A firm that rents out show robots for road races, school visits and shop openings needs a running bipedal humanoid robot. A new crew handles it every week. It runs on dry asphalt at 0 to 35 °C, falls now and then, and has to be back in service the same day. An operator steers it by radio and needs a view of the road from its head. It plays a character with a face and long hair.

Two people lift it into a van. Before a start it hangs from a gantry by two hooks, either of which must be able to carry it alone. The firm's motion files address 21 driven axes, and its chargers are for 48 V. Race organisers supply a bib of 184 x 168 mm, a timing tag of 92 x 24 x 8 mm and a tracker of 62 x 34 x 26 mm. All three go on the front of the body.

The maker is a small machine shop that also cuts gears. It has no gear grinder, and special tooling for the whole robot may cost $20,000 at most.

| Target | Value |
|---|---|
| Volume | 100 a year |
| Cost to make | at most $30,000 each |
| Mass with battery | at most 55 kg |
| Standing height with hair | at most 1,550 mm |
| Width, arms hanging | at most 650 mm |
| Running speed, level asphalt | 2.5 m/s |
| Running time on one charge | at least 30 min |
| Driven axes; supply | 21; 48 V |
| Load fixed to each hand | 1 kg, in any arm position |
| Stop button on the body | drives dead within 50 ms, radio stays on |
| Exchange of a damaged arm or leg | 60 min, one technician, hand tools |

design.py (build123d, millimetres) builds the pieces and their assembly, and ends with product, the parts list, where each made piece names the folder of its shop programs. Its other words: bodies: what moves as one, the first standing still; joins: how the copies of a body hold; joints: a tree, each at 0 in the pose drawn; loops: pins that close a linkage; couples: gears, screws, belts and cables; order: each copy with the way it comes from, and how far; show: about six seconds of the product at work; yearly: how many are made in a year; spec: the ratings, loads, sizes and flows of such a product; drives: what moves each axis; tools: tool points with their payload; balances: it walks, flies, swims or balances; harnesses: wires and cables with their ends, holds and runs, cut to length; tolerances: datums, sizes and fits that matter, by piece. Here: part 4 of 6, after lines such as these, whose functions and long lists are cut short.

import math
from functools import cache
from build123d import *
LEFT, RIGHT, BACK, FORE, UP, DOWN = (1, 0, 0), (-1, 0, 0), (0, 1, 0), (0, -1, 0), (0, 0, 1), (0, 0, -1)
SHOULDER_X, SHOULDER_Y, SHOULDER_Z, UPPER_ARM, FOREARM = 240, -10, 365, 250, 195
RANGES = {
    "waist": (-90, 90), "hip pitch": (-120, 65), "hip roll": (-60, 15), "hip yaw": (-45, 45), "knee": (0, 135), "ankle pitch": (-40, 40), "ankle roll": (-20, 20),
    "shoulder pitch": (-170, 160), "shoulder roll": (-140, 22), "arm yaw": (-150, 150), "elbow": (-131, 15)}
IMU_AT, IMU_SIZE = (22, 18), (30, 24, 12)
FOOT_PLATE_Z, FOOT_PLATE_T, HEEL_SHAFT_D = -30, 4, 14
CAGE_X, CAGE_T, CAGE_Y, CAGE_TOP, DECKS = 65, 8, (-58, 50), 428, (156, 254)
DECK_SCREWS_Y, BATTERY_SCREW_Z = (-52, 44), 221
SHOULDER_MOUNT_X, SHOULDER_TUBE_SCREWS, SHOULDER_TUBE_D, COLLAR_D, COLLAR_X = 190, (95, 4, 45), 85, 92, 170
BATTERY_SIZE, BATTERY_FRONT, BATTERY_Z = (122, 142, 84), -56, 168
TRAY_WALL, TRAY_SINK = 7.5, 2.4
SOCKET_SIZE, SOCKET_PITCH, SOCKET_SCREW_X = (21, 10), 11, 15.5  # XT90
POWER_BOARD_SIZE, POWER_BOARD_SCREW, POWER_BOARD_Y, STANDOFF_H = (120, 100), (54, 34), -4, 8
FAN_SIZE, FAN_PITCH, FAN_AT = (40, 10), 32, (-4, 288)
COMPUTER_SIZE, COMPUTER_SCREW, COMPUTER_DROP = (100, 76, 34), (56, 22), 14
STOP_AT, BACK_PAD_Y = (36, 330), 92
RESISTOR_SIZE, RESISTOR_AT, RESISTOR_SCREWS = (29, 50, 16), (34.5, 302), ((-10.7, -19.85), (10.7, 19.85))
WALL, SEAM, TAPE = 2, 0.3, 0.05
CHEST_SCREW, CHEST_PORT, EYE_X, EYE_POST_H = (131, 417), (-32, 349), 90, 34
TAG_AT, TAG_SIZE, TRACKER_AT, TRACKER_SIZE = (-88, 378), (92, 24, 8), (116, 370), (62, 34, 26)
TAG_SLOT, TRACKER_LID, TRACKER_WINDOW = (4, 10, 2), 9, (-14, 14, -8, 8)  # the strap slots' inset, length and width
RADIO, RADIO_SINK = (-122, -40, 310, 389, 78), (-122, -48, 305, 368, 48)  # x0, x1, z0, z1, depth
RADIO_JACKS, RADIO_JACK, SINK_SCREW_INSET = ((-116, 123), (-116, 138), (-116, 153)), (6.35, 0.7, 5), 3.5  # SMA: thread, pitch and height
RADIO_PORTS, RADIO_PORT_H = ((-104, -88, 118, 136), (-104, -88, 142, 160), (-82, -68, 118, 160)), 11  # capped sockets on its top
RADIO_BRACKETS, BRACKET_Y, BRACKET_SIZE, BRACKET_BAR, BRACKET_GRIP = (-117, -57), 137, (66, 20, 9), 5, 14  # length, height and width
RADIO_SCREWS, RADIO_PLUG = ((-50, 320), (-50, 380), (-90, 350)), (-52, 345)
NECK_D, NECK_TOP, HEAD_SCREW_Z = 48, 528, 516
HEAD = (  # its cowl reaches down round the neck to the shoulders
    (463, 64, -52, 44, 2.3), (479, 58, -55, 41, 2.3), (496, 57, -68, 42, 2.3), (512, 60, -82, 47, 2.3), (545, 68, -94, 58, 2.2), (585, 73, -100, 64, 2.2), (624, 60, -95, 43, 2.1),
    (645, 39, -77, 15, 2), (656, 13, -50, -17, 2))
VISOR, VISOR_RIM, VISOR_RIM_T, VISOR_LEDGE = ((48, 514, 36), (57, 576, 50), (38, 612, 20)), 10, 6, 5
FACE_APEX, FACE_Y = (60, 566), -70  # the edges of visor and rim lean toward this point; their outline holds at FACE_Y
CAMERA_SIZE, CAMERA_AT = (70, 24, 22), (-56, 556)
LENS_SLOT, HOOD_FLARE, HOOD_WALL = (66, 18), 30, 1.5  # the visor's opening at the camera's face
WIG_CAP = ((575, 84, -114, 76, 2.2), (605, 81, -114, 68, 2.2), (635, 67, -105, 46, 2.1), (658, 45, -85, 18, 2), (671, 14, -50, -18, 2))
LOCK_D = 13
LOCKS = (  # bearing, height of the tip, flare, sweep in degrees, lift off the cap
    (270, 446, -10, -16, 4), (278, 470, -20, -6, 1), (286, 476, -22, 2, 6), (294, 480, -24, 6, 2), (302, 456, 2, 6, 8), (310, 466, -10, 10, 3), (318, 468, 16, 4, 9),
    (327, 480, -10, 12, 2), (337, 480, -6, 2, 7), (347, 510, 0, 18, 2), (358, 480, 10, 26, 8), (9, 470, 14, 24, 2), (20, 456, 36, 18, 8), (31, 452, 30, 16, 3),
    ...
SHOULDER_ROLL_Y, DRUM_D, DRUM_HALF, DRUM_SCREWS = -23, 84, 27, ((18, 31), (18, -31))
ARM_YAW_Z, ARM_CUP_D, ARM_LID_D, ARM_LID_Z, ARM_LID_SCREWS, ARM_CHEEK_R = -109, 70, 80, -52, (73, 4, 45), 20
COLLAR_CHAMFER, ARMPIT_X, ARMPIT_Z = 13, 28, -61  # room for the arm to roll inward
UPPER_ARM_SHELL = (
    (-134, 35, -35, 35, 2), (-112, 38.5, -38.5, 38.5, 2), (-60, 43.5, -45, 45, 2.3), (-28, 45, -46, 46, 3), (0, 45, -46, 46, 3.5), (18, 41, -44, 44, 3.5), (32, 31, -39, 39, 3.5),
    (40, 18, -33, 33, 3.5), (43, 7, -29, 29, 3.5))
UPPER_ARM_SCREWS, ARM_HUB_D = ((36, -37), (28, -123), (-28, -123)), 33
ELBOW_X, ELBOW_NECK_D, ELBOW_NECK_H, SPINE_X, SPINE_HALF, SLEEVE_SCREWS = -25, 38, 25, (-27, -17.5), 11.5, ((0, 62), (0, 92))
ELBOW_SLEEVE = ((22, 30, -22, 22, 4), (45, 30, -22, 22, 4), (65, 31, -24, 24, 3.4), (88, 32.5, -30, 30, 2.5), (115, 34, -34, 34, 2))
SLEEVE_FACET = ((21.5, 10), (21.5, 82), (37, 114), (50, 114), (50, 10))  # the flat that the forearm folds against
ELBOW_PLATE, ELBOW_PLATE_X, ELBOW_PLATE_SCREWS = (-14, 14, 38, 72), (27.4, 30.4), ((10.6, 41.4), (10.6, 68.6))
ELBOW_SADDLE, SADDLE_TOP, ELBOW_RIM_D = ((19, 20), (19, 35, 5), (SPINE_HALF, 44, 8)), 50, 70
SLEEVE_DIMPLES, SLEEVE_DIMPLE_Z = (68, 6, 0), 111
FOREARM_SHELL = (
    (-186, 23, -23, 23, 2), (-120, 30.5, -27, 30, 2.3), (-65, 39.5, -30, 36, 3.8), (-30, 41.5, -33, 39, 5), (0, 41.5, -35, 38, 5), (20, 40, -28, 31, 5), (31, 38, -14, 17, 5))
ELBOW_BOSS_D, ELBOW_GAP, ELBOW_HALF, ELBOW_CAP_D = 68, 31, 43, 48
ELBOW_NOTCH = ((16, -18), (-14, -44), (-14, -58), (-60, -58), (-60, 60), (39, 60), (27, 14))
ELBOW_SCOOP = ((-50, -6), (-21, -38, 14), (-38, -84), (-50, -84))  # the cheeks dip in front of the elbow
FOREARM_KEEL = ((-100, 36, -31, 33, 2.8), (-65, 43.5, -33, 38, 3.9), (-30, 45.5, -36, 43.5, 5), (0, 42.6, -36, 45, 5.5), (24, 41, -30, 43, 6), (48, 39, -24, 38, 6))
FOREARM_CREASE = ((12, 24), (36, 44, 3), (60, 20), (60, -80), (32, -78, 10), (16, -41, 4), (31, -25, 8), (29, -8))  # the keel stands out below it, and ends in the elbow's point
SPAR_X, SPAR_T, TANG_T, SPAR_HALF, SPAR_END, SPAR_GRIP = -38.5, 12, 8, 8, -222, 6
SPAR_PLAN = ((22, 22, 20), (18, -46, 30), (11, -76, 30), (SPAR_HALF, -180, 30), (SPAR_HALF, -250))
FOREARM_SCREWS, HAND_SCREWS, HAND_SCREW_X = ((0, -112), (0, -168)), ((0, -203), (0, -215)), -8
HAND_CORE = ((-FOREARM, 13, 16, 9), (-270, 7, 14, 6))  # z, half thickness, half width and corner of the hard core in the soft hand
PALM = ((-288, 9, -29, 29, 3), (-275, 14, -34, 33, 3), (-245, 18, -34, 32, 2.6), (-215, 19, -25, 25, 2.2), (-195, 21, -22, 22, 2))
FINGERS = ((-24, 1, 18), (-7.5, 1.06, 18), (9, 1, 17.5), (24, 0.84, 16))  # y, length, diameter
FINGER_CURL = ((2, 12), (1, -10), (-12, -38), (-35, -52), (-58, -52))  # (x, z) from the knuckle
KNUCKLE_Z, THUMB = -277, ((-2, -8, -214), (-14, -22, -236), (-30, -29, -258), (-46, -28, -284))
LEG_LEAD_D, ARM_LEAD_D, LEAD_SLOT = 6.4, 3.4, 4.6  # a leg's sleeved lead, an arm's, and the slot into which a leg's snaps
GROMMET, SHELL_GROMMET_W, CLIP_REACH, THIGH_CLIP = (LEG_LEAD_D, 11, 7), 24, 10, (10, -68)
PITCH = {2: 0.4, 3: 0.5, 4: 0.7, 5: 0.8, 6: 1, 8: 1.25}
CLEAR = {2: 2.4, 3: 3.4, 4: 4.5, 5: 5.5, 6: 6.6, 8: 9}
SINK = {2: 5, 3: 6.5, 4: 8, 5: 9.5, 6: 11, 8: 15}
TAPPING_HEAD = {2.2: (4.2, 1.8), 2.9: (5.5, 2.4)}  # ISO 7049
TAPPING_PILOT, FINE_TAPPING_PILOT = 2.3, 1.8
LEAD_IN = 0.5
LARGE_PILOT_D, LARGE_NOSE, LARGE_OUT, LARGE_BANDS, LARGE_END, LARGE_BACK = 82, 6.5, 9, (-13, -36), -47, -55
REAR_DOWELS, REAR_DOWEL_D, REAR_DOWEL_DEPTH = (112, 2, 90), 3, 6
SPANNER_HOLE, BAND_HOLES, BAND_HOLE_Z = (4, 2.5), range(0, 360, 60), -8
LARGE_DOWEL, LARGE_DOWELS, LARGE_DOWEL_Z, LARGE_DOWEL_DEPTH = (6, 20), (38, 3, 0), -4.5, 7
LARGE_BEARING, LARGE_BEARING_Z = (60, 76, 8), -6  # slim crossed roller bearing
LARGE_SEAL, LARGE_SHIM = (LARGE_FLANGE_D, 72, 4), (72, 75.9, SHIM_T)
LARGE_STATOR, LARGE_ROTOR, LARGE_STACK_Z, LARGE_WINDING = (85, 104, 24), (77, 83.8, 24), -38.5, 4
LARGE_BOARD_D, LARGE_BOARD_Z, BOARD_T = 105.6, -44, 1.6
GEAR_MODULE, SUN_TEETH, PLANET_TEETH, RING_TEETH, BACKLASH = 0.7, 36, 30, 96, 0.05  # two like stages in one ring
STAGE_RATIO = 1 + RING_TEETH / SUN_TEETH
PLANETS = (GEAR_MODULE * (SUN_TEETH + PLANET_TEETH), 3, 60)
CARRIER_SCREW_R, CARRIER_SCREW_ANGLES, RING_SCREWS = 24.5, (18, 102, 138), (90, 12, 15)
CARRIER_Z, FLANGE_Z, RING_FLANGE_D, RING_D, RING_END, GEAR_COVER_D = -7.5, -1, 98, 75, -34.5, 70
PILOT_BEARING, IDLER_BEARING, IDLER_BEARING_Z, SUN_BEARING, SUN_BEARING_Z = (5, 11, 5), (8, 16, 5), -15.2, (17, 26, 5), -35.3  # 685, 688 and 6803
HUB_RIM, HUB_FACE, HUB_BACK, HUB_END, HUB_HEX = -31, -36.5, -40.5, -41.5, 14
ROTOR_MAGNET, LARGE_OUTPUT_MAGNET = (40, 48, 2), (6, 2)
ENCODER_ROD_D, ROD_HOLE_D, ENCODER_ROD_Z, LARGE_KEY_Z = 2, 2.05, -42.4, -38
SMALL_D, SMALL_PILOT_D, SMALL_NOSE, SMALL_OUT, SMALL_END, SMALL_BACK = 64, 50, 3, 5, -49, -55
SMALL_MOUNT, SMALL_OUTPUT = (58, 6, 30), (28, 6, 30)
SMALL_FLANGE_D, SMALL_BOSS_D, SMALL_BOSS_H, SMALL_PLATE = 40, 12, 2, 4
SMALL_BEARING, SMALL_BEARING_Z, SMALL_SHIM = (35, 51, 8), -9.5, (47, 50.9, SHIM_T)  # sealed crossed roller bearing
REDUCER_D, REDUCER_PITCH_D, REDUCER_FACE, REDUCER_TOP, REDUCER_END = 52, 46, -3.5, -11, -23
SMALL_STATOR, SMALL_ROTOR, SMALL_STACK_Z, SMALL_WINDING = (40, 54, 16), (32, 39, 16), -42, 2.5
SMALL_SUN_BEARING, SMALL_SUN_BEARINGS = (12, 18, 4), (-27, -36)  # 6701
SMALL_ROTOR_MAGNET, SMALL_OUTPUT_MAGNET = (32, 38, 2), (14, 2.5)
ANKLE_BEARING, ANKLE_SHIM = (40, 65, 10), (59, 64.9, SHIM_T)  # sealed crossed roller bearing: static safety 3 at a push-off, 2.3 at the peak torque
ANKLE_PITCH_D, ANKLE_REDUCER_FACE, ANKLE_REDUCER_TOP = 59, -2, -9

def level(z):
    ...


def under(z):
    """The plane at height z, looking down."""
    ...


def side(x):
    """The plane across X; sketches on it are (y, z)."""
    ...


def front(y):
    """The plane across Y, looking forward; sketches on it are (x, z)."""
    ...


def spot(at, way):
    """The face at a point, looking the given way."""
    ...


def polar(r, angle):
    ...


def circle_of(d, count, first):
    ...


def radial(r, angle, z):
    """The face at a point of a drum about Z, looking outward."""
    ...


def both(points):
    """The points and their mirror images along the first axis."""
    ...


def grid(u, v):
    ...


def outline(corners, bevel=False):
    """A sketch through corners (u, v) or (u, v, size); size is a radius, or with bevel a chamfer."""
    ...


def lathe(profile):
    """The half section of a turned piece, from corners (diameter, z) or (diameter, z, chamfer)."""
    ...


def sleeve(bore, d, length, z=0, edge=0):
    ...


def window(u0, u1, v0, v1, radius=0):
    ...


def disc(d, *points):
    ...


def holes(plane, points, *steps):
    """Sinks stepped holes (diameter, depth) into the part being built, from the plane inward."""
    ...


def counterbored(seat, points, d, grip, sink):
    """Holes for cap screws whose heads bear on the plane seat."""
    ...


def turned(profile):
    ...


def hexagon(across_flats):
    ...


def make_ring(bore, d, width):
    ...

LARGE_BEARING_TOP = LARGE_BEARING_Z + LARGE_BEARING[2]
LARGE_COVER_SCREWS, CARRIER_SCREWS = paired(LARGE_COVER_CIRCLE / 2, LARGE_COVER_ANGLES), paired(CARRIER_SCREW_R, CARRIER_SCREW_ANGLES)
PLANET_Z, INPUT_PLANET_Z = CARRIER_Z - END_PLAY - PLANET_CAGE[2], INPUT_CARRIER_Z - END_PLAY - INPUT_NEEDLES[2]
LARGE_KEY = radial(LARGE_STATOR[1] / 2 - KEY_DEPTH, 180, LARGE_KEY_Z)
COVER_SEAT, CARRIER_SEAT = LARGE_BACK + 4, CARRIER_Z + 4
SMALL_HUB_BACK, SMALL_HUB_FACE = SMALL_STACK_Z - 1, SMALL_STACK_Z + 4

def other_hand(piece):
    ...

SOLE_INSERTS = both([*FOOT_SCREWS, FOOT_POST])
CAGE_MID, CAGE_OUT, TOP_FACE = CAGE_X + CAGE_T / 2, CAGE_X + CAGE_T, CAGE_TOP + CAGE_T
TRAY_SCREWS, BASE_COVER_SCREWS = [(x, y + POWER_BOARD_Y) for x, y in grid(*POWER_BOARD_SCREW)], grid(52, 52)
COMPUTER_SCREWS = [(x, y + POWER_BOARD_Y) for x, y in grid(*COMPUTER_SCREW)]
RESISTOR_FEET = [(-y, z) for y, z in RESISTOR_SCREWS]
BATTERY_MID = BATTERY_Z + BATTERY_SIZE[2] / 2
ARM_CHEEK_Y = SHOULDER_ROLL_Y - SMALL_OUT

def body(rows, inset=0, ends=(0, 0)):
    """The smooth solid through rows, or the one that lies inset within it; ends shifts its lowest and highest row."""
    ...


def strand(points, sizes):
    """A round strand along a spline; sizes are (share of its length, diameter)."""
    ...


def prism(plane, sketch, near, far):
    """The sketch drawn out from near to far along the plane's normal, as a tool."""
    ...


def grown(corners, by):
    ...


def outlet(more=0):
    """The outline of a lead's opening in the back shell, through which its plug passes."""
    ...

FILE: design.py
# ---------------------------------------------------------------- head and wig

def face_zone(by):
    apex_y, apex_z = FACE_APEX
    edge = (front(FACE_Y) * grown(both(VISOR), by)).wire()
    return Solid.make_loft([scale(edge, (apex_y - y) / (apex_y - FACE_Y), about=(0, apex_y, apex_z), mode=Mode.PRIVATE).wire() for y in (-36, -150)])


def make_head_shell():
    y, z = CAMERA_AT
    with BuildPart() as room:
        add(body(HEAD, WALL, (WALL, -WALL)))
        extrude(level(NECK_TOP + 3) * disc(NECK_D + 8, (0, SHOULDER_Y)), -70, mode=Mode.SUBTRACT)
        extrude(front(y) * window(-90, 90, z - 8, z + 8), -8, mode=Mode.SUBTRACT)  # the camera's beam
    with BuildPart() as head:
        add(body(HEAD))
        add(room.part, mode=Mode.SUBTRACT)
        add(face_zone(-VISOR_LEDGE) - prism(front(0), window(-90, 90, z - 8, z + 8), -y - 8, -y), mode=Mode.SUBTRACT)
        holes(under(NECK_TOP - 70), [(0, -SHOULDER_Y)], (NECK_D + SEAM, 70), (NECK_D - 20, 74))
        for way in (1, -1):
            counterbored(spot((way * (NECK_D / 2 + 3), SHOULDER_Y, HEAD_SCREW_Z), (way, 0, 0)), [], 4, 4, 50)
        holes(front(y), both([(CAMERA_SIZE[0] / 2 + 5, z)]), (TAPPING_PILOT, 8))
    return head.part


def make_visor_rim():
    with BuildPart() as rim:
        add(body(HEAD, -VISOR_RIM_T) & face_zone(VISOR_RIM))
        add(body(HEAD, -0.05), mode=Mode.SUBTRACT)
        add(face_zone(0), mode=Mode.SUBTRACT)
    return rim.part


def lens_hood(wall):
    """The camera's field of view, with a wall round it."""
    (y, z), (width, height) = CAMERA_AT, LENS_SLOT
    with BuildPart(mode=Mode.PRIVATE) as hood:
        with BuildSketch(front(y - CAMERA_SIZE[2] - SEAM)):
            with Locations((0, z)):
                SlotOverall(width + 2 * wall, height + 2 * wall)
        extrude(amount=30, taper=-HOOD_FLARE)
    return hood.part


def make_visor():
    """The lenses look out through a slot, whose hood closes on the camera's face."""
    with BuildPart() as visor:
        add(body(HEAD, -3) & face_zone(-0.2))
        add(body(HEAD, -0.05) - lens_hood(HOOD_WALL), mode=Mode.SUBTRACT)
        add(lens_hood(0), mode=Mode.SUBTRACT)
    return visor.part


def dreadlock(bearing, end_z, flare, sweep, layer):
    """It leaves the crown toward its bearing, follows the cap and hangs, swept back by the run."""
    points = []
    for z, half, y0, y1, _ in WIG_CAP[:0:-1]:
        c, s = polar(1, bearing + sweep * (WIG_CAP[-1][0] - z) / 160)
        lift = layer * len(points) / 3 if points else -2
        points.append(((half + lift) * c, (y0 + y1) / 2 + ((y1 - y0) / 2 + lift) * s, z + lift * (z - WIG_CAP[1][0]) / 70))
    top, half, y0, y1, _ = WIG_CAP[1]
    for share in (0.35, 0.7, 1):
        z = top + (end_z - top) * share
        c, s = polar(1, bearing + sweep * (WIG_CAP[-1][0] - z) / 160)
        out = layer + flare * share**2
        points.append(((half + out) * c, (y0 + y1) / 2 + ((y1 - y0) / 2 + out) * s, z))
    path = Edge.make_spline([Vector(*p) for p in points])
    return Solid.sweep(Face(Wire.make_circle(LOCK_D / 2, spot(path @ 0, path % 0))), Wire([path]))


def make_wig():
    with BuildPart() as cap:
        add(body(WIG_CAP))
        add(body(HEAD), mode=Mode.SUBTRACT)
        add(body(HEAD, -VISOR_RIM_T - 0.5) & prism(level(0), disc(300), 500, 636), mode=Mode.SUBTRACT)
    return Part([*cap.part.solids(), *(dreadlock(*lock) for lock in LOCKS)])


# ---------------------------------------------------------------- arm shells and hands

def make_shoulder_drum():
    with BuildPart() as drum:
        with BuildSketch(front(DRUM_HALF)):
            Circle(DRUM_D / 2)
            Circle(DRUM_D / 2 - WALL, mode=Mode.SUBTRACT)
        extrude(amount=2 * DRUM_HALF)
        extrude(side(-30) * window(-DRUM_HALF, 21 + SEAM, -21 - SEAM, 21 + SEAM), -20, mode=Mode.SUBTRACT)
        with BuildSketch(front(SHOULDER_ROLL_Y)):
            add(disc(10, *DRUM_SCREWS))
            Circle(SMALL_D / 2 + SEAM, mode=Mode.SUBTRACT)
        extrude(amount=-12)
        holes(front(SHOULDER_ROLL_Y), DRUM_SCREWS, (TAPPING_PILOT, 10))
        extrude(front(0) * disc(1.2, *circle_of(DRUM_D, 2, 90)), DRUM_HALF, both=True, mode=Mode.SUBTRACT)  # seams
    return drum.part


@cache
def upper_arm_skin():
    cup_end, (c, s) = ARM_YAW_Z - SMALL_PLATE, polar(1, RANGES["shoulder roll"][1])
    collar = spot((0, 0, 0), (c, 0, s)).offset(SHOULDER_MOUNT_X + SMALL_PLATE + 0.6 - SHOULDER_X)  # as it lies with the arm rolled fully inward
    with BuildPart() as room:
        add(body(UPPER_ARM_SHELL, WALL, (-1, -WALL)))
        extrude(front(0) * disc(9, *UPPER_ARM_SCREWS), 60, both=True, mode=Mode.SUBTRACT)
        extrude(front(ARM_CHEEK_Y - 9) * disc(ARM_HUB_D + 13), 20, mode=Mode.SUBTRACT)
        revolve(lathe(sleeve(ARM_CUP_D + 0.1, 100, 2, ARM_LID_Z - 16)), Axis.Z, mode=Mode.SUBTRACT)  # ribs that seat on the cup
        revolve(lathe(sleeve(ARM_CUP_D - 4, 100, 2, cup_end - 2)), Axis.Z, mode=Mode.SUBTRACT)
        extrude(level(ARMPIT_Z + 0.1) * window(SMALL_D / 2 + 0.6, 50, -16, 16), 2.5, mode=Mode.SUBTRACT)  # a ledge that rests in the cup's outer scallop
        extrude(front(ARM_CHEEK_Y - 7.1) * window(-18, 18, -40, -34), 20, mode=Mode.SUBTRACT)  # a pad on the cheek, against turning
    with BuildPart() as skin:
        add(body(UPPER_ARM_SHELL))
        add(room.part, mode=Mode.SUBTRACT)
        with BuildSketch(front(0)):
            Circle(DRUM_D / 2 + 1)
            Polygon((-60, -48), (0, -40), (0, -26), (60, -26), (60, 60), (-60, 60), align=None)
        extrude(amount=DRUM_HALF + 0.6, both=True, mode=Mode.SUBTRACT)
        revolve(collar * lathe([(0, 0), (COLLAR_D + 2, 0, COLLAR_CHAMFER), (COLLAR_D + 2, -40), (0, -40)]), Axis(collar.origin, collar.z_dir), mode=Mode.SUBTRACT)
    return skin.part


@cache
def make_left_arm_front():
    with BuildPart() as shell:
        add(upper_arm_skin())
        split(bisect_by=front(0))
        revolve(front(ARM_CHEEK_Y) * lathe([(0, 0), (ARM_HUB_D, 0), (ARM_HUB_D, 14), (ARM_HUB_D + 6, 20), (0, 20)]), Axis.Y, mode=Mode.SUBTRACT)
        counterbored(front(-3), UPPER_ARM_SCREWS[:1], 3, 3, 50)
        extrude(front(0) * disc(TAPPING_PILOT, *UPPER_ARM_SCREWS[1:]), 8, mode=Mode.SUBTRACT)
    return shell.part


def make_right_arm_front():
    return other_hand(make_left_arm_front())


@cache
def make_left_arm_back():
    with BuildPart() as shell:
        add(upper_arm_skin())
        split(bisect_by=front(0), keep=Keep.BOTTOM)
        holes(front(0), UPPER_ARM_SCREWS[:1], (TAPPING_PILOT, 8))
        for x, z in UPPER_ARM_SCREWS[1:]:
            counterbored(spot((x, 3, z), BACK), [], 3, 3, 50)
    return shell.part


def make_right_arm_back():
    return other_hand(make_left_arm_back())


def make_elbow_sleeve():
    y0, y1, z0, z1 = ELBOW_PLATE
    facets = [[(way * y, z) for y, z in SLEEVE_FACET] for way in (1, -1)]
    with BuildPart() as room:
        add(body(ELBOW_SLEEVE, WALL, (-1, 1)))
        extrude(side(SPINE_X[0]) * window(-7, 7, 54, 100), -10, mode=Mode.SUBTRACT)
        extrude(side(21) * window(y0 - 2, y1 + 2, z0 - 10, z1 + 2), 15, mode=Mode.SUBTRACT)
        for facet in facets:
            extrude(side(0) * grown(facet, WALL), 50, both=True, mode=Mode.SUBTRACT)
    with BuildPart() as shell:
        add(body(ELBOW_SLEEVE))
        for facet in facets:
            extrude(side(0) * outline(facet), 50, both=True, mode=Mode.SUBTRACT)
        add(room.part, mode=Mode.SUBTRACT)
        extrude(side(0) * disc(ELBOW_RIM_D + 1), 50, both=True, mode=Mode.SUBTRACT)
        extrude(side(SPINE_X[1] + SEAM) * grown(both([*ELBOW_SADDLE, (SPINE_HALF, SADDLE_TOP)]), 1.2), -20, mode=Mode.SUBTRACT)
        extrude(side(SPINE_X[1] + SEAM) * window(-30, 30, 0, z0), -20, mode=Mode.SUBTRACT)
        extrude(side(ELBOW_PLATE_X[0]) * window(y0 - SEAM, y1 + SEAM, z0 - 10, z1 + SEAM, 2), 10, mode=Mode.SUBTRACT)
        extrude(side(20) * window(y0 + 6, y1 - 6, 0, z1 - 2, 2), 20, mode=Mode.SUBTRACT)  # hatch to the elbow drive's plug
        holes(side(ELBOW_PLATE_X[0]), both(ELBOW_PLATE_SCREWS), (FINE_TAPPING_PILOT, 7))
        for y, z in SLEEVE_SCREWS:
            counterbored(spot((SPINE_X[0] - 2, y, z), RIGHT), [], 3, 2, 10)
        for x, y in circle_of(*SLEEVE_DIMPLES):
            holes(spot((x, y, SLEEVE_DIMPLE_Z), (x, y, 0)).offset(1), [], (4, 2.2))
    return shell.part


def make_elbow_plate():
    seat, face = ELBOW_PLATE_X
    with BuildPart() as plate:
        extrude(side(seat) * window(*ELBOW_PLATE, 2), face - seat)
        holes(side(face), both(ELBOW_PLATE_SCREWS), (4.6, TAPPING_HEAD[2.2][1]), (CLEAR[2], face - seat))
    return plate.part


@cache
def forearm_skin():
    with BuildPart() as room:
        add(body(FOREARM_SHELL, WALL, (-1, -WALL)))
        add(body(FOREARM_KEEL, WALL) & prism(side(0), grown(FOREARM_CREASE, -WALL), -50, 50))
        extrude(side(0) * window(26, 60, -34, 60), 50, both=True, mode=Mode.SUBTRACT)  # the elbow's point is solid
        extrude(level(0) * window(-50, 50, 0, 60), 60, mode=Mode.SUBTRACT)
        extrude(side(0) * grown(ELBOW_SCOOP, WALL), 50, both=True, mode=Mode.SUBTRACT)
        for way in (1, -1):
            extrude(side(way * SPAR_T / 2) * disc(10, *FOREARM_SCREWS), way * 50, mode=Mode.SUBTRACT)
    with BuildPart() as skin:
        add(body(FOREARM_SHELL))
        add(body(FOREARM_KEEL) & prism(side(0), outline(FOREARM_CREASE), -50, 50))
        extrude(side(0) * outline(ELBOW_SCOOP), 50, both=True, mode=Mode.SUBTRACT)
        add(room.part, mode=Mode.SUBTRACT)
        for way in (LEFT, RIGHT):
            boss = [(0, ELBOW_GAP), (ELBOW_BOSS_D, ELBOW_GAP), (ELBOW_BOSS_D, ELBOW_HALF, 3), (0, ELBOW_HALF)]
            revolve(spot((0, 0, 0), way) * lathe(boss), Axis.X)
        with BuildSketch(side(0)):
            Circle(ELBOW_RIM_D / 2 + 0.7)
            add(outline(ELBOW_NOTCH))
        extrude(amount=ELBOW_GAP + 0.1, both=True, mode=Mode.SUBTRACT)
        extrude(side(0) * disc(ELBOW_CAP_D), 50, both=True, mode=Mode.SUBTRACT)
        with BuildSketch(side(SPAR_X - SEAM)):
            add(grown(both(SPAR_PLAN), 2 * SEAM))
            add(window(-30, 30, -56, 0), mode=Mode.INTERSECT)
        extrude(amount=10, mode=Mode.SUBTRACT)
    return skin.part


@cache
def make_left_forearm_outer():
    with BuildPart() as shell:
        add(forearm_skin())
        split(bisect_by=side(0))
        extrude(side(SPAR_T / 2) * disc(TAPPING_PILOT, *FOREARM_SCREWS), 10, mode=Mode.SUBTRACT)
    return shell.part


def make_right_forearm_outer():
    return other_hand(make_left_forearm_outer())


@cache
def make_left_forearm_inner():
    with BuildPart() as shell:
        add(forearm_skin())
        split(bisect_by=side(0), keep=Keep.BOTTOM)
        for y, z in FOREARM_SCREWS:
            counterbored(spot((-SPAR_T / 2 - 3, y, z), RIGHT), [], 3, 3, 40)
    return shell.part


def make_right_forearm_inner():
    return other_hand(make_left_forearm_inner())


def make_elbow_cap():
    d = ELBOW_CAP_D - 0.1
    return turned([(0, ELBOW_HALF - 1.2), (d, ELBOW_HALF - 1.2, 1), (d, ELBOW_HALF - 4.2), (d - 4, ELBOW_HALF - 4.2), (d - 4, ELBOW_HALF - 2.8), (0, ELBOW_HALF - 2.8)])


def spar_socket():
    return window(-TANG_T / 2 - 0.1, TANG_T / 2 + 0.1, -SPAR_HALF - 0.1, SPAR_HALF + 0.1)


def make_wrist_ring():
    with BuildPart() as ring:
        revolve(lathe(sleeve(0, 48, FOREARM + FOREARM_SHELL[0][0], -FOREARM, 1)), Axis.Z)
        extrude(spar_socket(), -FOREARM, mode=Mode.SUBTRACT)
        for angle in range(0, 360, 90):
            holes(radial(24, angle, (FOREARM_SHELL[0][0] - FOREARM) / 2), [], SPANNER_HOLE)
    return ring.part


def hand_socket():
    return Solid.make_loft([(level(z) * window(-x, x, -y, y, corner)).wire() for z, x, y, corner in HAND_CORE])


def make_hand_core():
    """It carries the soft hand on the spar's tang"""
    with BuildPart() as core:
        add(hand_socket())
        extrude(spar_socket(), SPAR_END - SEAM, mode=Mode.SUBTRACT)
        for at in HAND_SCREWS:
            counterbored(spot((HAND_SCREW_X, *at), RIGHT), [], 3, 4, 10)
    return core.part


@cache
def make_left_hand():
    """Soft polyurethane foam with a closed skin, which takes the knock of a fall."""
    taper = ((0, 0.9), (0.2, 1.02), (0.4, 1), (0.6, 0.92), (0.8, 0.86), (0.92, 0.8), (0.975, 0.6), (1, 0.25))
    with BuildPart() as hand:
        add(body(PALM))
        for y, length, d in FINGERS:
            add(strand([(x * length, y * (0.9 + 0.05 * k), KNUCKLE_Z + z * length) for k, (x, z) in enumerate(FINGER_CURL)], [(share, d * full) for share, full in taper]))
        add(strand(THUMB, [(share, 23 * full) for share, full in taper]))
        add(hand_socket(), mode=Mode.SUBTRACT)
        holes(side(0), HAND_SCREWS, (SINK[3], 30))
    return hand.part


def make_right_hand():
    return other_hand(make_left_hand())


# ---------------------------------------------------------------- battery, electronics and fittings

def socket_window(play, z=BATTERY_MID):
    width, height = (size / 2 + play for size in SOCKET_SIZE)
    return window(-width, width, z - height, z + height)


def make_battery_tray():
    """Rails and the front wall with the battery's socket"""
    half, floor = BATTERY_SIZE[0] / 2 + SEAM, DECKS[0] + CAGE_T
    with BuildPart() as tray:
        extrude(level(floor) * window(-half - 3, half + 3, BATTERY_FRONT - 4, CAGE_Y[1]), BATTERY_Z - floor + 14)
        extrude(front(BATTERY_FRONT) * window(-32, 32, floor, BATTERY_MID + 14), TRAY_WALL)
        extrude(level(BATTERY_Z) * window(-half, half, BATTERY_FRONT, 100), 20, mode=Mode.SUBTRACT)
        extrude(level(floor) * window(-44, 44, -44, 36, 8), 10, mode=Mode.SUBTRACT)
        extrude(front(BATTERY_FRONT) * socket_window(0.2), TRAY_WALL, mode=Mode.SUBTRACT)
        holes(front(BATTERY_FRONT - TRAY_WALL), both([(SOCKET_SCREW_X, BATTERY_MID)]), (TAPPING_PILOT, TRAY_WALL))
        holes(level(BATTERY_Z), TRAY_SCREWS, (SINK[3], TRAY_SINK), (CLEAR[3], BATTERY_Z - floor))
    return tray.part


def make_battery():
    """The pack with its grip and two screw lugs"""
    width, depth, height = BATTERY_SIZE
    back = BATTERY_FRONT + depth
    with BuildPart() as pack:
        extrude(front(back) * window(-width / 2, width / 2, BATTERY_Z, BATTERY_Z + height, 4), depth)
        extrude(front(back) * window(-width / 2 - 15, width / 2 + 15, BATTERY_Z, BATTERY_Z + height, 4), back - CAGE_Y[1])
        chamfer(pack.faces().sort_by(Axis.Y)[-1].edges(), 3)
        extrude(front(back) * window(-40, 40, BATTERY_MID + 6, BATTERY_MID + 28, 8), 14, mode=Mode.SUBTRACT)
        extrude(front(BATTERY_FRONT) * socket_window(0.1), -10.5, mode=Mode.SUBTRACT)
        for x in (CAGE_MID, -CAGE_MID):
            counterbored(spot((x, CAGE_Y[1] + 4, BATTERY_SCREW_Z), BACK), [], 4, 4, 40)
    return pack.part


def make_battery_socket():
    """An XT90 panel socket"""
    with BuildPart() as socket:
        extrude(window(-20, 20, -7, 7, 3), 3)
        extrude(level(5) * socket_window(0, 0), -15 - TRAY_WALL)
        holes(level(3), both([(SOCKET_SCREW_X, 0)]), (CLEAR[3], 3))
    return socket.part


def make_power_board():
    width, depth = POWER_BOARD_SIZE
    with BuildPart() as board:
        extrude(window(-width / 2, width / 2, -depth / 2, depth / 2), BOARD_T)
        holes(level(BOARD_T), grid(*POWER_BOARD_SCREW), (3.2, BOARD_T))
    return board.part


def make_standoff():
    return make_ring(3.2, 6, STANDOFF_H)


def make_computer():
    """It hangs on four posts under the top plate, fins down"""
    width, depth, height = COMPUTER_SIZE
    top = CAGE_TOP - COMPUTER_DROP
    with BuildPart() as computer:
        extrude(level(top) * window(-width / 2, width / 2, POWER_BOARD_Y - depth / 2, POWER_BOARD_Y + depth / 2, 4), -height)
        with BuildSketch(level(top - height)):
            with Locations((0, POWER_BOARD_Y)):
                with GridLocations(0, 7, 1, 10):
                    Rectangle(width, 4)
        extrude(amount=10, mode=Mode.SUBTRACT)
        for x, y in COMPUTER_SCREWS:
            extrude(level(top - 1) * window(x - 8, x + 8, y - 4, y + 4, 2), COMPUTER_DROP + 1)
        holes(level(CAGE_TOP), COMPUTER_SCREWS, (CLEAR[3], COMPUTER_DROP + 1))
    return computer.part


def make_fan():
    size, depth = FAN_SIZE
    with BuildPart() as fan:
        with BuildSketch():
            RectangleRounded(size, size, 3.4)
            Circle(size / 2 - 1.2, mode=Mode.SUBTRACT)
            Circle(size / 4)
        extrude(amount=depth)
        extrude(window(-size / 2, size / 2, -1.5, 1.5), 2)
        with Locations((0, 0, 6)):
            with PolarLocations(size * 0.34, 7):
                Box(size * 0.22, 8, 0.8, rotation=(40, 0, 0))
        holes(level(depth), grid(FAN_PITCH / 2, FAN_PITCH / 2), (CLEAR[3], depth))
    return fan.part


def make_brake_resistor():
    """Wire-wound, in an aluminium case with two feet"""
    width, length, height = RESISTOR_SIZE
    with BuildPart() as resistor:
        extrude(window(-width / 2, width / 2, -length / 2, length / 2, 2), 2)
        extrude(front(0) * outline(both([(7.5, 0), (7.5, height, 4)])), length / 2, both=True)
        holes(level(2), RESISTOR_FEET, (3.2, 2))
    return resistor.part

def make_inertial_unit():
    width, height, depth = IMU_SIZE
    with BuildPart() as unit:
        extrude(window(-width / 2, width / 2, -height / 2, height / 2, 3), depth)
        holes(level(depth), both([(11, 6)]), (CLEAR[3], depth))
    return unit.part


def make_camera():
    width, height, depth = CAMERA_SIZE
    with BuildPart() as camera:
        extrude(window(-width / 2, width / 2, -height / 2, height / 2, 10), depth)
        extrude(window(-width / 2 - 9, width / 2 + 9, -5, 5, 4), 3)
        holes(level(depth), [(-24, 0), (0, 0), (24, 0)], (10, 1))
        holes(level(3), both([(width / 2 + 5, 0)]), (CLEAR[3], 3))
    return camera.part


def make_stop_button():
    return turned([(0, 27), (30, 27, 4), (30, 16), (14, 13), (14, 5), (20, 5), (20, 0), (16, 0), (16, -10), (15, -10), (15, -30), (0, -30)])


def make_stop_button_nut():
    return make_ring(16, 20, 4)


BRACKET_LEGS = [(0, way * (BRACKET_SIZE[0] - BRACKET_SIZE[2] - 3) / 2) for way in (1, -1)]
BRACKET_SCREWS = [(x, BRACKET_Y + y) for x in RADIO_BRACKETS for _, y in BRACKET_LEGS]


def make_radio():
    (x0, x1, z0, z1, depth), (jack_d, _, jack_h) = RADIO, RADIO_JACK
    with BuildPart() as radio:
        extrude(front(BACK_PAD_Y) * window(x0, x1, z0, z1, 0.5), -depth)
        extrude(side(x0) * window(BACK_PAD_Y + 5, BACK_PAD_Y + depth - 5, z0 + 8, z1 - 12, 3), 1.5, mode=Mode.SUBTRACT)
        extrude(level(z1) * disc(jack_d, *RADIO_JACKS), jack_h)
        for port in RADIO_PORTS:
            extrude(level(z1) * window(*port, 2), RADIO_PORT_H, taper=5)
        holes(level(z1), BRACKET_SCREWS, (3, 8))
        holes(front(BACK_PAD_Y), RADIO_SCREWS, (3, 8))
    return radio.part


def make_radio_bracket():
    """One of the two hoops that guard the radio's aerials and sockets in a fall."""
    length, height, width = BRACKET_SIZE
    inside = length / 2 - width - 2
    with BuildPart() as hoop:
        extrude(side(0) * outline(both([(length / 2, 0), (length / 2, height, 2.5)])), width / 2, both=True)
        extrude(side(0) * outline(both([(inside, 0), (inside, height - BRACKET_BAR, 4.5)])), width / 2, both=True, mode=Mode.SUBTRACT)
        counterbored(level(BRACKET_GRIP), BRACKET_LEGS, 3, BRACKET_GRIP, height - BRACKET_GRIP)
    return hoop.part


def make_stub_aerial():
    d, _, height = RADIO_JACK
    with BuildPart() as aerial:
        extrude(hexagon(8), height + 1)
        revolve(lathe([(0, 0), (6.5, 0), (6.5, 12, 1.5), (0, 12)]), Axis.Z)
        holes(under(0), [], (d, height))
    return aerial.part


def make_radio_heat_sink():
    x0, x1, z0, z1, depth = RADIO_SINK
    near = BACK_PAD_Y + RADIO[4]
    with BuildPart() as sink:
        extrude(front(near) * window(x0, x1, z0, z1, 2), -depth)
        for z in range(z0 + 4, z1 - 3, 5):
            extrude(front(near + depth) * window(x0, x1, z, z + 2.5), 6, mode=Mode.SUBTRACT)
        heads = [(y, z) for y in (near + SINK_SCREW_INSET, near + depth - 6 - SINK_SCREW_INSET) for z in (z0 + 2 + SINK_SCREW_INSET, z1 - 2 - SINK_SCREW_INSET)]
        extrude(side(x0) * disc(4, *heads), -1.2)
    return sink.part


def stuck_box(width, height, depth):
    with BuildPart(mode=Mode.PRIVATE) as box:
        extrude(window(-width / 2, width / 2, -height / 2, height / 2, 5), depth)
        fillet(box.faces().sort_by(Axis.Z)[-1].edges(), 2)
    return box.part


def make_timing_tag():
    (width, _, depth), (inset, length, slot) = TAG_SIZE, TAG_SLOT
    with BuildPart() as tag:
        add(stuck_box(*TAG_SIZE))
        with BuildSketch():
            with Locations(*both([(width / 2 - inset, 0)])):
                SlotOverall(length, slot, rotation=90)
        extrude(amount=depth, mode=Mode.SUBTRACT)
    return tag.part


def make_tracker():
    width, height, depth = TRACKER_SIZE
    with BuildPart() as tracker:
        add(stuck_box(*TRACKER_SIZE))
        with BuildSketch(level(depth - TRACKER_LID)):
            Rectangle(width, height)
            RectangleRounded(width - 2, height - 2, 4, mode=Mode.SUBTRACT)
        extrude(amount=1, mode=Mode.SUBTRACT)
        extrude(level(depth) * window(*TRACKER_WINDOW, 2), -1, mode=Mode.SUBTRACT)
    return tracker.part


def make_lifting_eye():
    with BuildPart() as eye:
        revolve(lathe([(0, -8), (6, -8, 0.6), (6, 0), (13, 0), (13, EYE_POST_H, 2), (0, EYE_POST_H)]), Axis.Z)
        with Locations(Location((0, 0, EYE_POST_H + 13), (90, 0, 0))):
            Torus(14, 3)
    return eye.part


def make_cable_gland():
    with BuildPart() as gland:
        revolve(lathe([(0, -4), (12, -4), (12, 6), (13.5, 6), (13.5, 16, 2), (0, 16)]), Axis.Z)
        for z, height in ((0, 3), (6, 6)):
            with BuildSketch(level(z)):
                RegularPolygon(7, 6, major_radius=False)
            extrude(amount=height)
        holes(level(16), [], (LEG_LEAD_D, 20))
        holes(under(-4), [], (9, 10))
    return gland.part


def make_grommet():
    bore, d, length = GROMMET
    return turned([(bore, -length), (d, -length, LEAD_IN), (d, 0), (d + 2, 0), (d - 1, 4), (bore, 4)])


def make_shell_grommet():
    """It is slit to go round the lead, and drawn with the slit shut."""
    bore, _, length = GROMMET
    with BuildPart() as grommet:
        extrude(outlet(), -length)
        extrude(outlet(2), 3, taper=20)
        holes(level(3), [], (bore, length + 3))
    return grommet.part


def make_cable_clip():
    """A P-clip, drawn with its two leaves screwed shut; the lead runs along Y beside the screw."""
    r = LEG_LEAD_D / 2
    with BuildPart() as clip:
        with BuildSketch(front(5)):
            with Locations((-CLIP_REACH, r + 1)):
                Circle(r + 1)
            add(window(-CLIP_REACH, 5, 0, 2))
            with Locations((-CLIP_REACH, r + 1)):
                Circle(r, mode=Mode.SUBTRACT)
        extrude(amount=10)
        holes(level(2), [], (CLEAR[4], 2))
    return clip.part


# ---------------------------------------------------------------- list of pieces

HARD_ALLOY, ALLOY, GEAR_STEEL, TOUGH_STEEL = "aluminium 7075-T6", "aluminium 6061-T6", "case-hardening steel 16MnCr5", "alloy steel 42CrMo4"
STAINLESS, HARD_STAINLESS = "stainless steel 304", "stainless steel 420"
SATIN, SILVER, BLACK, ANODISED_BLACK = "aluminium", "#c6c8cb paint", "#1a1a1c plastic", "#1c1c1e anodised"
LARGE_MOTOR = "frameless torque motor 104 x 24, bore 77, 48 V, 4.9 N m, 17 N m peak, 2850 rpm, with thermistor"
SMALL_MOTOR = "frameless torque motor 54 x 16, bore 32, 48 V, 0.65 N m, 2.2 N m peak, 4500 rpm, with thermistor"
ANKLE_MOTOR = "frameless torque motor 54 x 16, bore 32, 48 V, 0.65 N m, 2.2 N m peak, 6500 rpm, with thermistor"
REDUCER = "hollow two-stage planetary reducer 52 mm, 25:1, 60 N m peak"
ANKLE_REDUCER = "hollow two-stage planetary reducer 65 mm, 36:1, 85 N m peak"
STOP_BUTTON = "round-bodied emergency stop switch M16, mushroom head, two NC contacts with solder tabs"
RADIO_LINK = "remote control radio link with finned amplifier, USB, 5 V 4 W"


def handed(*names):
    return [f"{hand} {name}" for name in names for hand in ("Left", "Right")]


def made(material, finish, *names):
    return {name: {"folder": name.lower().replace(" ", "_"), "material": material, "finish": finish} for name in names}


def bought(name, material, finish, grams, **more):
    return {"bought": name, "material": material, "finish": finish, "grams": grams, **more}


def bearing_rings(piece, name, inner_grams, outer_grams):
    return {f"{piece} {ring}": bought(name, "bearing steel", "ground steel", grams) for ring, grams in (("inner", inner_grams), ("outer", outer_grams))}


def threads(d, plane, points, depth):
    return [{"male": False, "d": d, "pitch": PITCH[d], "from": list(plane.from_local_coords((*p, 0))), "to": list(plane.from_local_coords((*p, -depth)))} for p in points]


def jack_thread(male, x, y, z):
    d, pitch, height = RADIO_JACK
    return {"male": male, "d": d, "pitch": pitch, "from": [x, y, z], "to": [x, y, z + height]}


def motor_parts(size, name, stator_grams, copper_grams, rotor_grams):
    return {f"{size} stator": bought(name, "laminated silicon steel", "steel", stator_grams),
            f"{size} windings": bought(name, "copper, potted", "copper", copper_grams),
            f"{size} rotor": bought(name, "steel ring with neodymium magnets", "nickel", rotor_grams)}


def reducer_parts(piece, name, face, ring_grams, carrier_grams):
    return {f"{piece} ring": bought(name, "nitrided steel", "blackened steel", ring_grams),
            f"{piece} carrier": bought(name, "hardened steel", "steel", carrier_grams, threads=threads(4, level(face), circle_of(*SMALL_OUTPUT), REDUCER_FACE - REDUCER_TOP)),
            f"{piece} sun": bought(name, "hardened steel", "ground steel", 10)}


def shim(size, grams):
    return bought("shim ring {:g} x {:g} x {:g}, picked from a set of 0.1 to 0.4 in steps of 0.025".format(*size), "stainless spring steel", "stainless steel", grams)


PIECES = {
    **made(ALLOY, SATIN, "Large housing", "Large cover", "Knee cover", "Hip cover", "Gear cover", "Small housing", "Ankle housing", "Small cover", "Closed cover"),
    **made(HARD_ALLOY, SATIN, "Large flange", "Carrier", "Large hub", "Small flange", "Ankle flange", "Bearing retainer", "Ankle retainer", "Small hub"),
    **made(GEAR_STEEL, "ground steel", "Sun shaft", "Output sun", "Planet", "Input planet", "Planet pin", "Input pin"),
    **made(TOUGH_STEEL, "steel", "Ring gear", "Input carrier"),
    **made(STAINLESS, "stainless steel", "Encoder rod", "Cable tube"),
    **made("FR4", "green", "Large driver", "Small driver", "Ankle driver", "Power board"),
    **motor_parts("Large", LARGE_MOTOR, 450, 115, 155),
    **motor_parts("Small", SMALL_MOTOR, 108, 19, 46),
    **motor_parts("Ankle", ANKLE_MOTOR, 108, 19, 46),
    **reducer_parts("Reducer", REDUCER, REDUCER_FACE, 78, 98),
    **reducer_parts("Ankle reducer", ANKLE_REDUCER, ANKLE_REDUCER_FACE, 104, 162),
    **bearing_rings("Large output bearing", "crossed roller bearing 60 x 76 x 8, 8.7 kN", 42, 50),
    **bearing_rings("Small output bearing", "crossed roller bearing 35 x 51 x 8, sealed, 5.2 kN", 27, 34),
    **bearing_rings("Ankle output bearing", "crossed roller bearing 40 x 65 x 10, sealed, 10.6 kN", 42, 108),
    "Large shim": shim(LARGE_SHIM, 0.7),
    "Small shim": shim(SMALL_SHIM, 0.5),
    "Ankle shim": shim(ANKLE_SHIM, 0.9),
    "Large dowel": bought("hardened dowel pin 6 m6 x 20, ISO 8734", "hardened steel", "ground steel", 4.4),
    "Ankle dowel": bought("hardened dowel pin 4 m6 x 20, ISO 8734", "hardened steel", "ground steel", 2),
    "Heat pad": bought("thermal gap pad 45 x 18 x 1.5, insulating silicone putty, 6 W/m K", "silicone", "grey rubber", 3.6),
    **bearing_rings("Pilot bearing", "BEARING 685", 0.7, 1.2),
    **bearing_rings("Idler bearing", "BEARING 688", 1.2, 2.6),
    **bearing_rings("Sun bearing", "BEARING 6803", 2.8, 4.7),
    **bearing_rings("Small sun bearing", "thin section ball bearing 6701, 12 x 18 x 4", 1.2, 1.9),
    **bearing_rings("Fork bearing", "thin section bearing 30 x 42 x 7, radial, 2.9 kN", 11, 15),
    "Planet needle cage": bought("needle bearing cage K10x13x10", "bearing steel", "ground steel", 1.6),
    "Input needles": bought("full complement needle bearing, 24 needles 1.5 x 5.8 set in grease", "bearing steel", "ground steel", 1.9),
    "Output seal": bought("shaft seal 64 x 72 x 4, NBR", "rubber NBR", "black rubber", 5),
    "Rotor magnet": bought("encoder ring magnet 48 x 40 x 2, 28 poles on its face, 0.7 T", "bonded neodymium", "black paint", 6.6),
    "Small rotor magnet": bought("encoder ring magnet 38 x 32 x 2, 20 poles on its face, 0.7 T", "bonded neodymium", "black paint", 4),
    "Large output magnet": bought("encoder ring magnet 6 x 2 x 2, diametral", "neodymium", "nickel", 0.4),
    "Small output magnet": bought("encoder ring magnet 14 x 8 x 2.5, diametral", "neodymium", "nickel", 1.9),
    "Tube liner": bought("PTFE liner 7 x 6 x 50, flared at one end", "PTFE", "white plastic", 1.2),
    "Lead bush": bought("slit strain relief bush 3.4 x 8", "rubber EPDM", "black rubber", 0.3),
    **made(HARD_ALLOY, SATIN, "Pelvis frame", "Pelvis plate", "Thigh fork", "Rear cheek", "Yaw flange", "Inner cheek", "Foot plate", *handed("pelvis side", "hip bracket", "knee housing", "shin")),
    **made(ALLOY, SATIN, "Torso base", "Cage side", "Deck", "Top plate"),
    **made(HARD_ALLOY, SATIN, "Shoulder bracket", "Arm bracket", "Arm cup", "Elbow bracket", "Forearm spar"),
    **made(ALLOY, ANODISED_BLACK, "Shoulder tube", "Neck"),
    **made(TOUGH_STEEL, "nickel", "Crank", "Long rod", "Short rod", "Ankle cross", "Heel shaft"),
    **made(HARD_STAINLESS, "ground steel", "Pitch pin"),
    "Roll pin": bought("headed hinge pin 10 h6 x 65, hardened and ground stainless steel", HARD_STAINLESS, "ground steel", 42),
    **made("PA12", SILVER, "Chest shell", "Belly shell", "Back shell", "Elbow sleeve", "Elbow cap", "Wrist ring", *handed("arm front", "arm back", "forearm outer", "forearm inner")),
    **made("PA12", BLACK, "Pelvis guard", "Base cover", "Battery tray", "Head shell", "Elbow plate", "Thigh cap", "Lead arm", *handed("knee cap", "shin cap", "calf cap", "flank panel")),
    **made("PA12", "#2c2d30 plastic", "Shoulder drum", "Hand core"),
    **made("foam", "#332f30 rubber", *handed("hand")),
    **made("foam", "#141416 rubber", *handed("armpit pad")),
    **made("PA12", "#f1f2f3 paint", "Visor rim"),
    **made("resin", "dark smoked clear", "Visor"),
    **{name: bought(f"running shoe sole, size 36, {name.split()[0].lower()}, with M4 inserts", "foam", "#ecebe6 plastic", 130, threads=threads(4, level(FOOT_PLATE_Z), SOLE_INSERTS, 10)) for name in handed("sole")},
    **bearing_rings("Rod bearing", "spherical plain bearing GEG8, 8 x 19 x 11, 21 degrees", 9, 4.5),
    "Rod spacer": bought("spacer ring 8 x 11 x 1", "steel", "zinc steel", 0.4),
    "Ankle bush": bought("flanged composite bush 10 x 12 x 9, flange 18", "bronze with PTFE lining", "bronze", 3),
    "Wig": bought("dreadlock wig", "fabric", "#0b0b0c fabric", 380),
    "Battery": bought("lithium-ion battery pack 13S2P, 48 V, 10 Ah, 45 A, 60 A peak, with protection board, thermistor and power button", "cells in a PC-ABS case", BLACK, 2700),
    "Battery socket": bought("XT90 panel socket, 60 V 45 A, 90 A peak", "PA6", "yellow plastic", 13),
    "Standoff": bought("aluminium spacer M3 x 8", "aluminium", SATIN, 0.4),
    "Computer": bought("embedded computer, four cores, five CAN FD ports, three enable contacts, five sense inputs, 12 V 25 W, in a finned case", "aluminium", ANODISED_BLACK, 330),
    "Fan": bought("axial fan 40 x 40 x 10, 12 V 1 W, 11 m3/h", "PBT-GF30", BLACK, 13),
    "Brake resistor": bought("braking resistor 3.3 ohm, 1 kJ pulse, in a 50 mm aluminium case, with an NC thermal switch at 100 C and leads", "aluminium", "#b8962e anodised", 38),
    "Inertial unit": bought("inertial measurement unit, CAN, 9 to 60 V 0.5 W", "aluminium", ANODISED_BLACK, 20),
    "Camera": bought("stereo depth camera, USB, 5 V 2 W", "aluminium", "dark grey paint", 65),
    "Stop button": bought(STOP_BUTTON, "PA6", "red plastic", 16, threads=[{"male": True, "d": 16, "pitch": 1, "from": [0, 0, -10], "to": [0, 0, 0]}]),
    "Stop button nut": bought(STOP_BUTTON, "PA6", "grey plastic", 0.6, threads=[{"male": False, "d": 16, "pitch": 1, "from": [0, 0, 0], "to": [0, 0, 4]}]),
    "Radio": bought(RADIO_LINK, "aluminium", "#2e3136 paint", 260, threads=[
        *threads(3, front(BACK_PAD_Y), RADIO_SCREWS, 8), *threads(3, level(RADIO[3]), BRACKET_SCREWS, 8), *(jack_thread(True, *at, RADIO[3]) for at in RADIO_JACKS)]),
    "Stub aerial": bought("stub aerial 2.4 GHz with SMA nut", "brass", "nickel", 3, threads=[jack_thread(False, 0, 0, 0)]),
    **made(ALLOY, SATIN, "Radio bracket"),
    "Radio heat sink": bought(RADIO_LINK, "aluminium", "black paint", 220),
    "Race bib": bought("race bib, Tyvek, on double-sided tape", "paper", "#7a2f86 paper", 3),
    "Timing tag": bought("race timing tag, passive", "ABS", "#d5dde6 plastic", 14),
    "Tracker": bought("race tracker with its own cell", "ABS", "#2c3f6e plastic", 50),
    "Lifting eye": bought("long-neck eye bolt M6, 75 kg, stainless A2", STAINLESS, "stainless steel", 55, threads=[{"male": True, "d": 6, "pitch": 1, "from": [0, 0, -8], "to": [0, 0, 0]}]),
    "Cable gland": bought("brass cable gland M12 x 1.5, short thread, for 3 to 6.5 mm", "brass", "nickel", 12, threads=[{"male": True, "d": 12, "pitch": 1.5, "from": [0, 0, -4], "to": [0, 0, 0]}]),
    "Grommet": bought("strain relief bush 6.4 x 11", "rubber EPDM", "#d8d8d8 rubber", 0.8),
    "Shell grommet": bought("slit oval grommet 24 x 11 for a 6.4 lead", "rubber EPDM", "#d8d8d8 rubber", 2.4),
    "Cable clip": bought("wrap-round nylon cable loop 6.4 mm, its two leaves under one M4 screw", "PA6", BLACK, 0.5),
}


# ---------------------------------------------------------------- fitting: where each copy goes, and in what order

PLACES, BODIES, JOINS, JOINTS, LOOPS, COUPLES, DRIVES, DRIVERS, HOLDS = {}, {"pelvis": []}, [], [], [], [], [], {}, {}
HERE = Location()
# On 48 V the windings give 0.139, 0.088 and 0.061 N m for each ampere of peak phase current
LARGE_RATING = {"rated": 60, "peak": 145, "speed": 1260}  # 4.9 and 11.8 N m (85 A) x 13.44 x 0.92; 2850 rpm / 13.44
SMALL_RATING = {"rated": 15, "peak": 50, "speed": 1080}  # 0.65 and 2.2 N m (25 A) x 25 x 0.92; 4500 rpm / 25
ANKLE_RATING = {"rated": 21.5, "peak": 60, "speed": 1080}  # 0.65 and 1.83 N m (30 A) x 36 x 0.92; 6500 rpm / 36
LOWER_ARM_RATING = {**SMALL_RATING, "peak": 25}  # the drivers of arm yaw and elbow limit their current to half
# Machine screws are class 10.9 or better and go in with medium threadlocker, which is left undrawn


def point(frame, at=(0, 0, 0)):
    return [round(v, 4) for v in (frame * Pos(*at)).position]


def heading(frame, way):
    return [round(v, 7) for v in (frame * Pos(*way)).position - frame.position]


def hinge(name, on, moves, frame, axis=UP, **more):
    JOINTS.append({"name": name, "type": "hinge", "on": on, "moves": moves, "at": point(frame), "axis": heading(frame, axis), **more})


class Bench:
    """The steps that build one group."""

    def __init__(self, name=""):
        self.name, self.steps = name, []

    def place(self, piece, body, where):
        PLACES.setdefault(piece, []).append(where)
        name = newest(piece)
        BODIES.setdefault(body, []).append(name)
        return name

    def step(self, names, frame, way, travel):
        self.steps.append({"put": names, **({"from": heading(frame, way), "travel": travel} if any("put" in s for s in self.steps) else {})})

    def fit(self, piece, body, frame, way=UP, travel=80, **joins):
        """One copy, which comes from the given way of its own frame."""
        name = self.place(piece, body, frame)
        self.step([name], frame, way, travel)
        JOINS.extend([name, other, how] for how, other in joins.items())
        return name

    def screws(self, piece, body, seat, points=((0, 0),)):
        self.step([self.place(piece, body, seat * Pos(*p)) for p in points], seat, UP, float(piece.split("x")[-1]) + 2)

    def bearing(self, piece, inner_body, outer_body, frame, way, travel=40):
        rings = [self.place(f"{piece} inner", inner_body, frame), self.place(f"{piece} outer", outer_body, frame)]
        self.step(rings, frame, way, travel)
        return rings

    def take(self, group, frame=HERE, way=UP, travel=80):
        self.steps.append({"group": group.name, "steps": group.steps})
        self.step(["@" + group.name], frame, way, travel)


def up(z):
    return Pos(0, 0, z)


def newest(piece):
    """The name of the copy that was placed last."""
    return f"{piece}-{len(PLACES[piece])}"


def copy_on(body, piece):
    return next(name for name in BODIES[body] if name.startswith(piece + "-"))


def turn_between(case, out):
    """Degrees by which a module's output stands turned against its housing."""
    x, y, _ = heading(case.inverse() * out, LEFT)
    return math.degrees(math.atan2(y, x))


def sense_of(joint, case, fixed):
    """+1 if the joint turns the module's output right-handed about the module's axis."""
    entry = next(j for j in JOINTS if j["name"] == joint)
    return round(Vector(entry["axis"]).dot(Vector(heading(case, UP)))) * (1 if entry["on"] == fixed else -1)


def planet_set(bench, name, carrier_body, frame, turn, z, pieces, pressed_in):
    """Three planets on their needles and pins, in a carrier that stands turned against the ring."""
    planets = []
    for k, at in enumerate(circle_of(*PLANETS), 1):
        wheel, pin = f"{name} {k}", frame * Pos(*at)
        hinge(wheel, carrier_body, wheel, pin * up(z))
        pinned = Bench(wheel)
        stud = pinned.fit(pieces[0], carrier_body, pin)
        pinned.fit(pieces[1], carrier_body, pin * up(z))
        planets.append((wheel, pinned.fit(pieces[2], wheel, pin * up(z) * Rot(0, 0, -turn * RING_TEETH / PLANET_TEETH))))
        bench.take(pinned, frame, DOWN, 30)
        JOINS.extend([stud, other, "press"] for other in pressed_in)
    return planets


def mesh_stage(drive, sense, planets, ring, sun_joint, sun):
    COUPLES.extend({"follows": name, "drive": drive, "ratio": -sense * RING_TEETH / PLANET_TEETH, "between": [wheel, ring]} for name, wheel in planets)
    COUPLES.append({"follows": sun_joint, "drive": drive, "ratio": sense * STAGE_RATIO, "between": [sun, planets[0][1]]})


def large_module(joint, fixed, moving, case, out, cover="Large cover", cover_screws=True):
    """Builds a large module whose housing lies at case and whose output lies at out."""
    turn, idling, spinning = turn_between(case, out), f"{joint} input carrier", f"{joint} rotor"
    idler_turn = STAGE_RATIO * turn + 180 / SUN_TEETH
    idler, shaft = case * Rot(0, 0, idler_turn), case * Rot(0, 0, STAGE_RATIO * idler_turn + 180 / SUN_TEETH)
    hinge(idling, fixed, idling, case)
    hinge(spinning, fixed, spinning, case)

    output = Bench(f"{joint} output")
    carrier = output.fit("Carrier", moving, out)
    _, race = output.bearing("Large output bearing", moving, fixed, case * up(LARGE_BEARING_Z), UP)
    flange = output.fit("Large flange", moving, out)
    for at in circle_of(*LARGE_DOWELS):  # dowels and planet pins go in while the carrier is free to line up; its screws come last
        output.fit("Large dowel", moving, out * Pos(*at, LARGE_DOWEL_Z), travel=25, press=flange)
    planets = planet_set(output, f"{joint} planet", moving, out, turn, PLANET_Z, ("Planet pin", "Planet needle cage", "Planet"), (carrier, flange))
    output.screws("Cap screw M4x10", moving, out * under(CARRIER_SEAT).location, CARRIER_SCREWS)

    stage = Bench(f"{joint} input stage")  # each bearing is pressed to its shoulder here, with a sleeve behind the ring that is tight
    spider = stage.fit("Input carrier", idling, idler)
    input_planets = planet_set(stage, f"{joint} input planet", idling, idler, idler_turn, INPUT_PLANET_Z, ("Input pin", "Input needles", "Input planet"), (spider,))
    output_sun = stage.fit("Output sun", idling, idler, glue=spider)
    idler_inner, idler_outer = stage.bearing("Idler bearing", spinning, idling, case * up(IDLER_BEARING_Z), DOWN)
    sun = stage.fit("Sun shaft", spinning, shaft, DOWN)
    pilot, pilot_outer = stage.bearing("Pilot bearing", spinning, moving, case * up(CARRIER_Z), UP)
    closure = Bench(f"{joint} gear cover")
    lid = closure.fit("Gear cover", fixed, case)
    inner, outer = closure.bearing("Sun bearing", spinning, fixed, case * up(SUN_BEARING_Z), UP)
    stage.take(closure, case, DOWN)

    module = Bench(f"{joint} module")
    housing = module.fit("Large housing", fixed, case, glue=race)
    module.fit("Large shim", fixed, case * up(LARGE_BEARING_TOP), DOWN)
    module.take(output, case, DOWN)
    ring = module.fit("Ring gear", fixed, case, DOWN)
    module.screws("Cap screw M3x6", fixed, case * up(-3.2), circle_of(*RING_SCREWS))
    module.fit("Output seal", fixed, case * up(LARGE_NOSE - LARGE_SEAL[2]), press=housing)  # its rubber is drawn as squeezed
    module.take(stage, case, DOWN)  # the pilot bearing slides into its bond, and the gear cover's shoulder sets the output sun's gap
    JOINS.extend([*two, "press"] for two in ((pilot, sun), (idler_inner, sun), (idler_outer, output_sun), (inner, sun), (outer, lid), (lid, ring)))
    module.fit("Dowel 3x8", fixed, case * LARGE_KEY.location, travel=12, press=housing)
    stack, coils = (module.place(piece, fixed, case * up(LARGE_STACK_Z)) for piece in ("Large stator", "Large windings"))
    module.step([stack, coils], case, DOWN, 60)

    wheel = Bench(spinning)
    hub = wheel.fit("Large hub", spinning, shaft, glue=sun)
    magnets = wheel.fit("Large rotor", spinning, shaft * up(LARGE_STACK_Z), glue=hub)
    wheel.fit("Rotor magnet", spinning, shaft * up(HUB_BACK - ROTOR_MAGNET[2]), DOWN, glue=hub)
    module.take(wheel, case, DOWN)
    encoder_rod(module, moving, out, flange)
    board = case * under(LARGE_BOARD_Z).location
    DRIVERS[joint] = module.fit("Large driver", fixed, board, solder=coils, glue=housing), case
    module.fit("Heat pad", fixed, case, DOWN)
    module.fit(cover, fixed, case, DOWN)
    if cover_screws:
        module.screws("Cap screw M4x10", fixed, case * under(COVER_SEAT).location, LARGE_COVER_SCREWS)
    else:  # it hangs by its back: two dowels hold the cover on and stand out into the link
        for at in circle_of(*REAR_DOWELS):
            module.fit("Dowel 3x20", fixed, case * under(LARGE_END + REAR_DOWEL_DEPTH).location * Pos(*at), travel=25, press=housing)

    JOINS.extend([[pilot_outer, carrier, "glue"], [stack, housing, "glue"]])
    mesh_stage(joint, sense_of(joint, case, fixed), planets, ring, idling, output_sun)
    mesh_stage(idling, 1, input_planets, ring, spinning, sun)
    DRIVES.append({"joint": joint, "by": [coils, magnets], **LARGE_RATING})
    return module


def encoder_rod(bench, moving, frame, flange):
    """The rod that brings the output's turn to a magnet over the middle of the driver."""
    rod = bench.fit("Encoder rod", moving, frame, DOWN, glue=flange)
    bench.fit("Large output magnet", moving, frame * up(ENCODER_ROD_Z), DOWN, glue=rod)


def small_gearing(joint, fixed, case, size, reducer):
    """Ring gear, sun and rotor. The hub is pressed on cold while the sun's open end stands on an anvil, so no force passes its bearings."""
    spinning, gearing = f"{joint} rotor", Bench(f"{joint} gearing")
    ring = gearing.fit(f"{reducer} ring", fixed, case)
    inner, _ = gearing.bearing("Small sun bearing", spinning, fixed, case * up(SMALL_SUN_BEARINGS[0]), UP)
    sun = gearing.fit(f"{reducer} sun", spinning, case, press=inner)
    inner, outer = gearing.bearing("Small sun bearing", spinning, fixed, case * up(SMALL_SUN_BEARINGS[1]), DOWN)
    JOINS.extend([[inner, sun, "press"], [outer, ring, "press"]])  # the reducer comes with these bearings fitted
    wheel = Bench(spinning)
    hub = wheel.fit("Small hub", spinning, case, press=sun)
    magnets = wheel.fit(f"{size} rotor", spinning, case * up(SMALL_STACK_Z), glue=hub)
    wheel.fit("Small rotor magnet", spinning, case * up(SMALL_HUB_BACK - SMALL_ROTOR_MAGNET[2]), DOWN, glue=hub)
    gearing.take(wheel, case, DOWN)
    return gearing, ring, sun, magnets
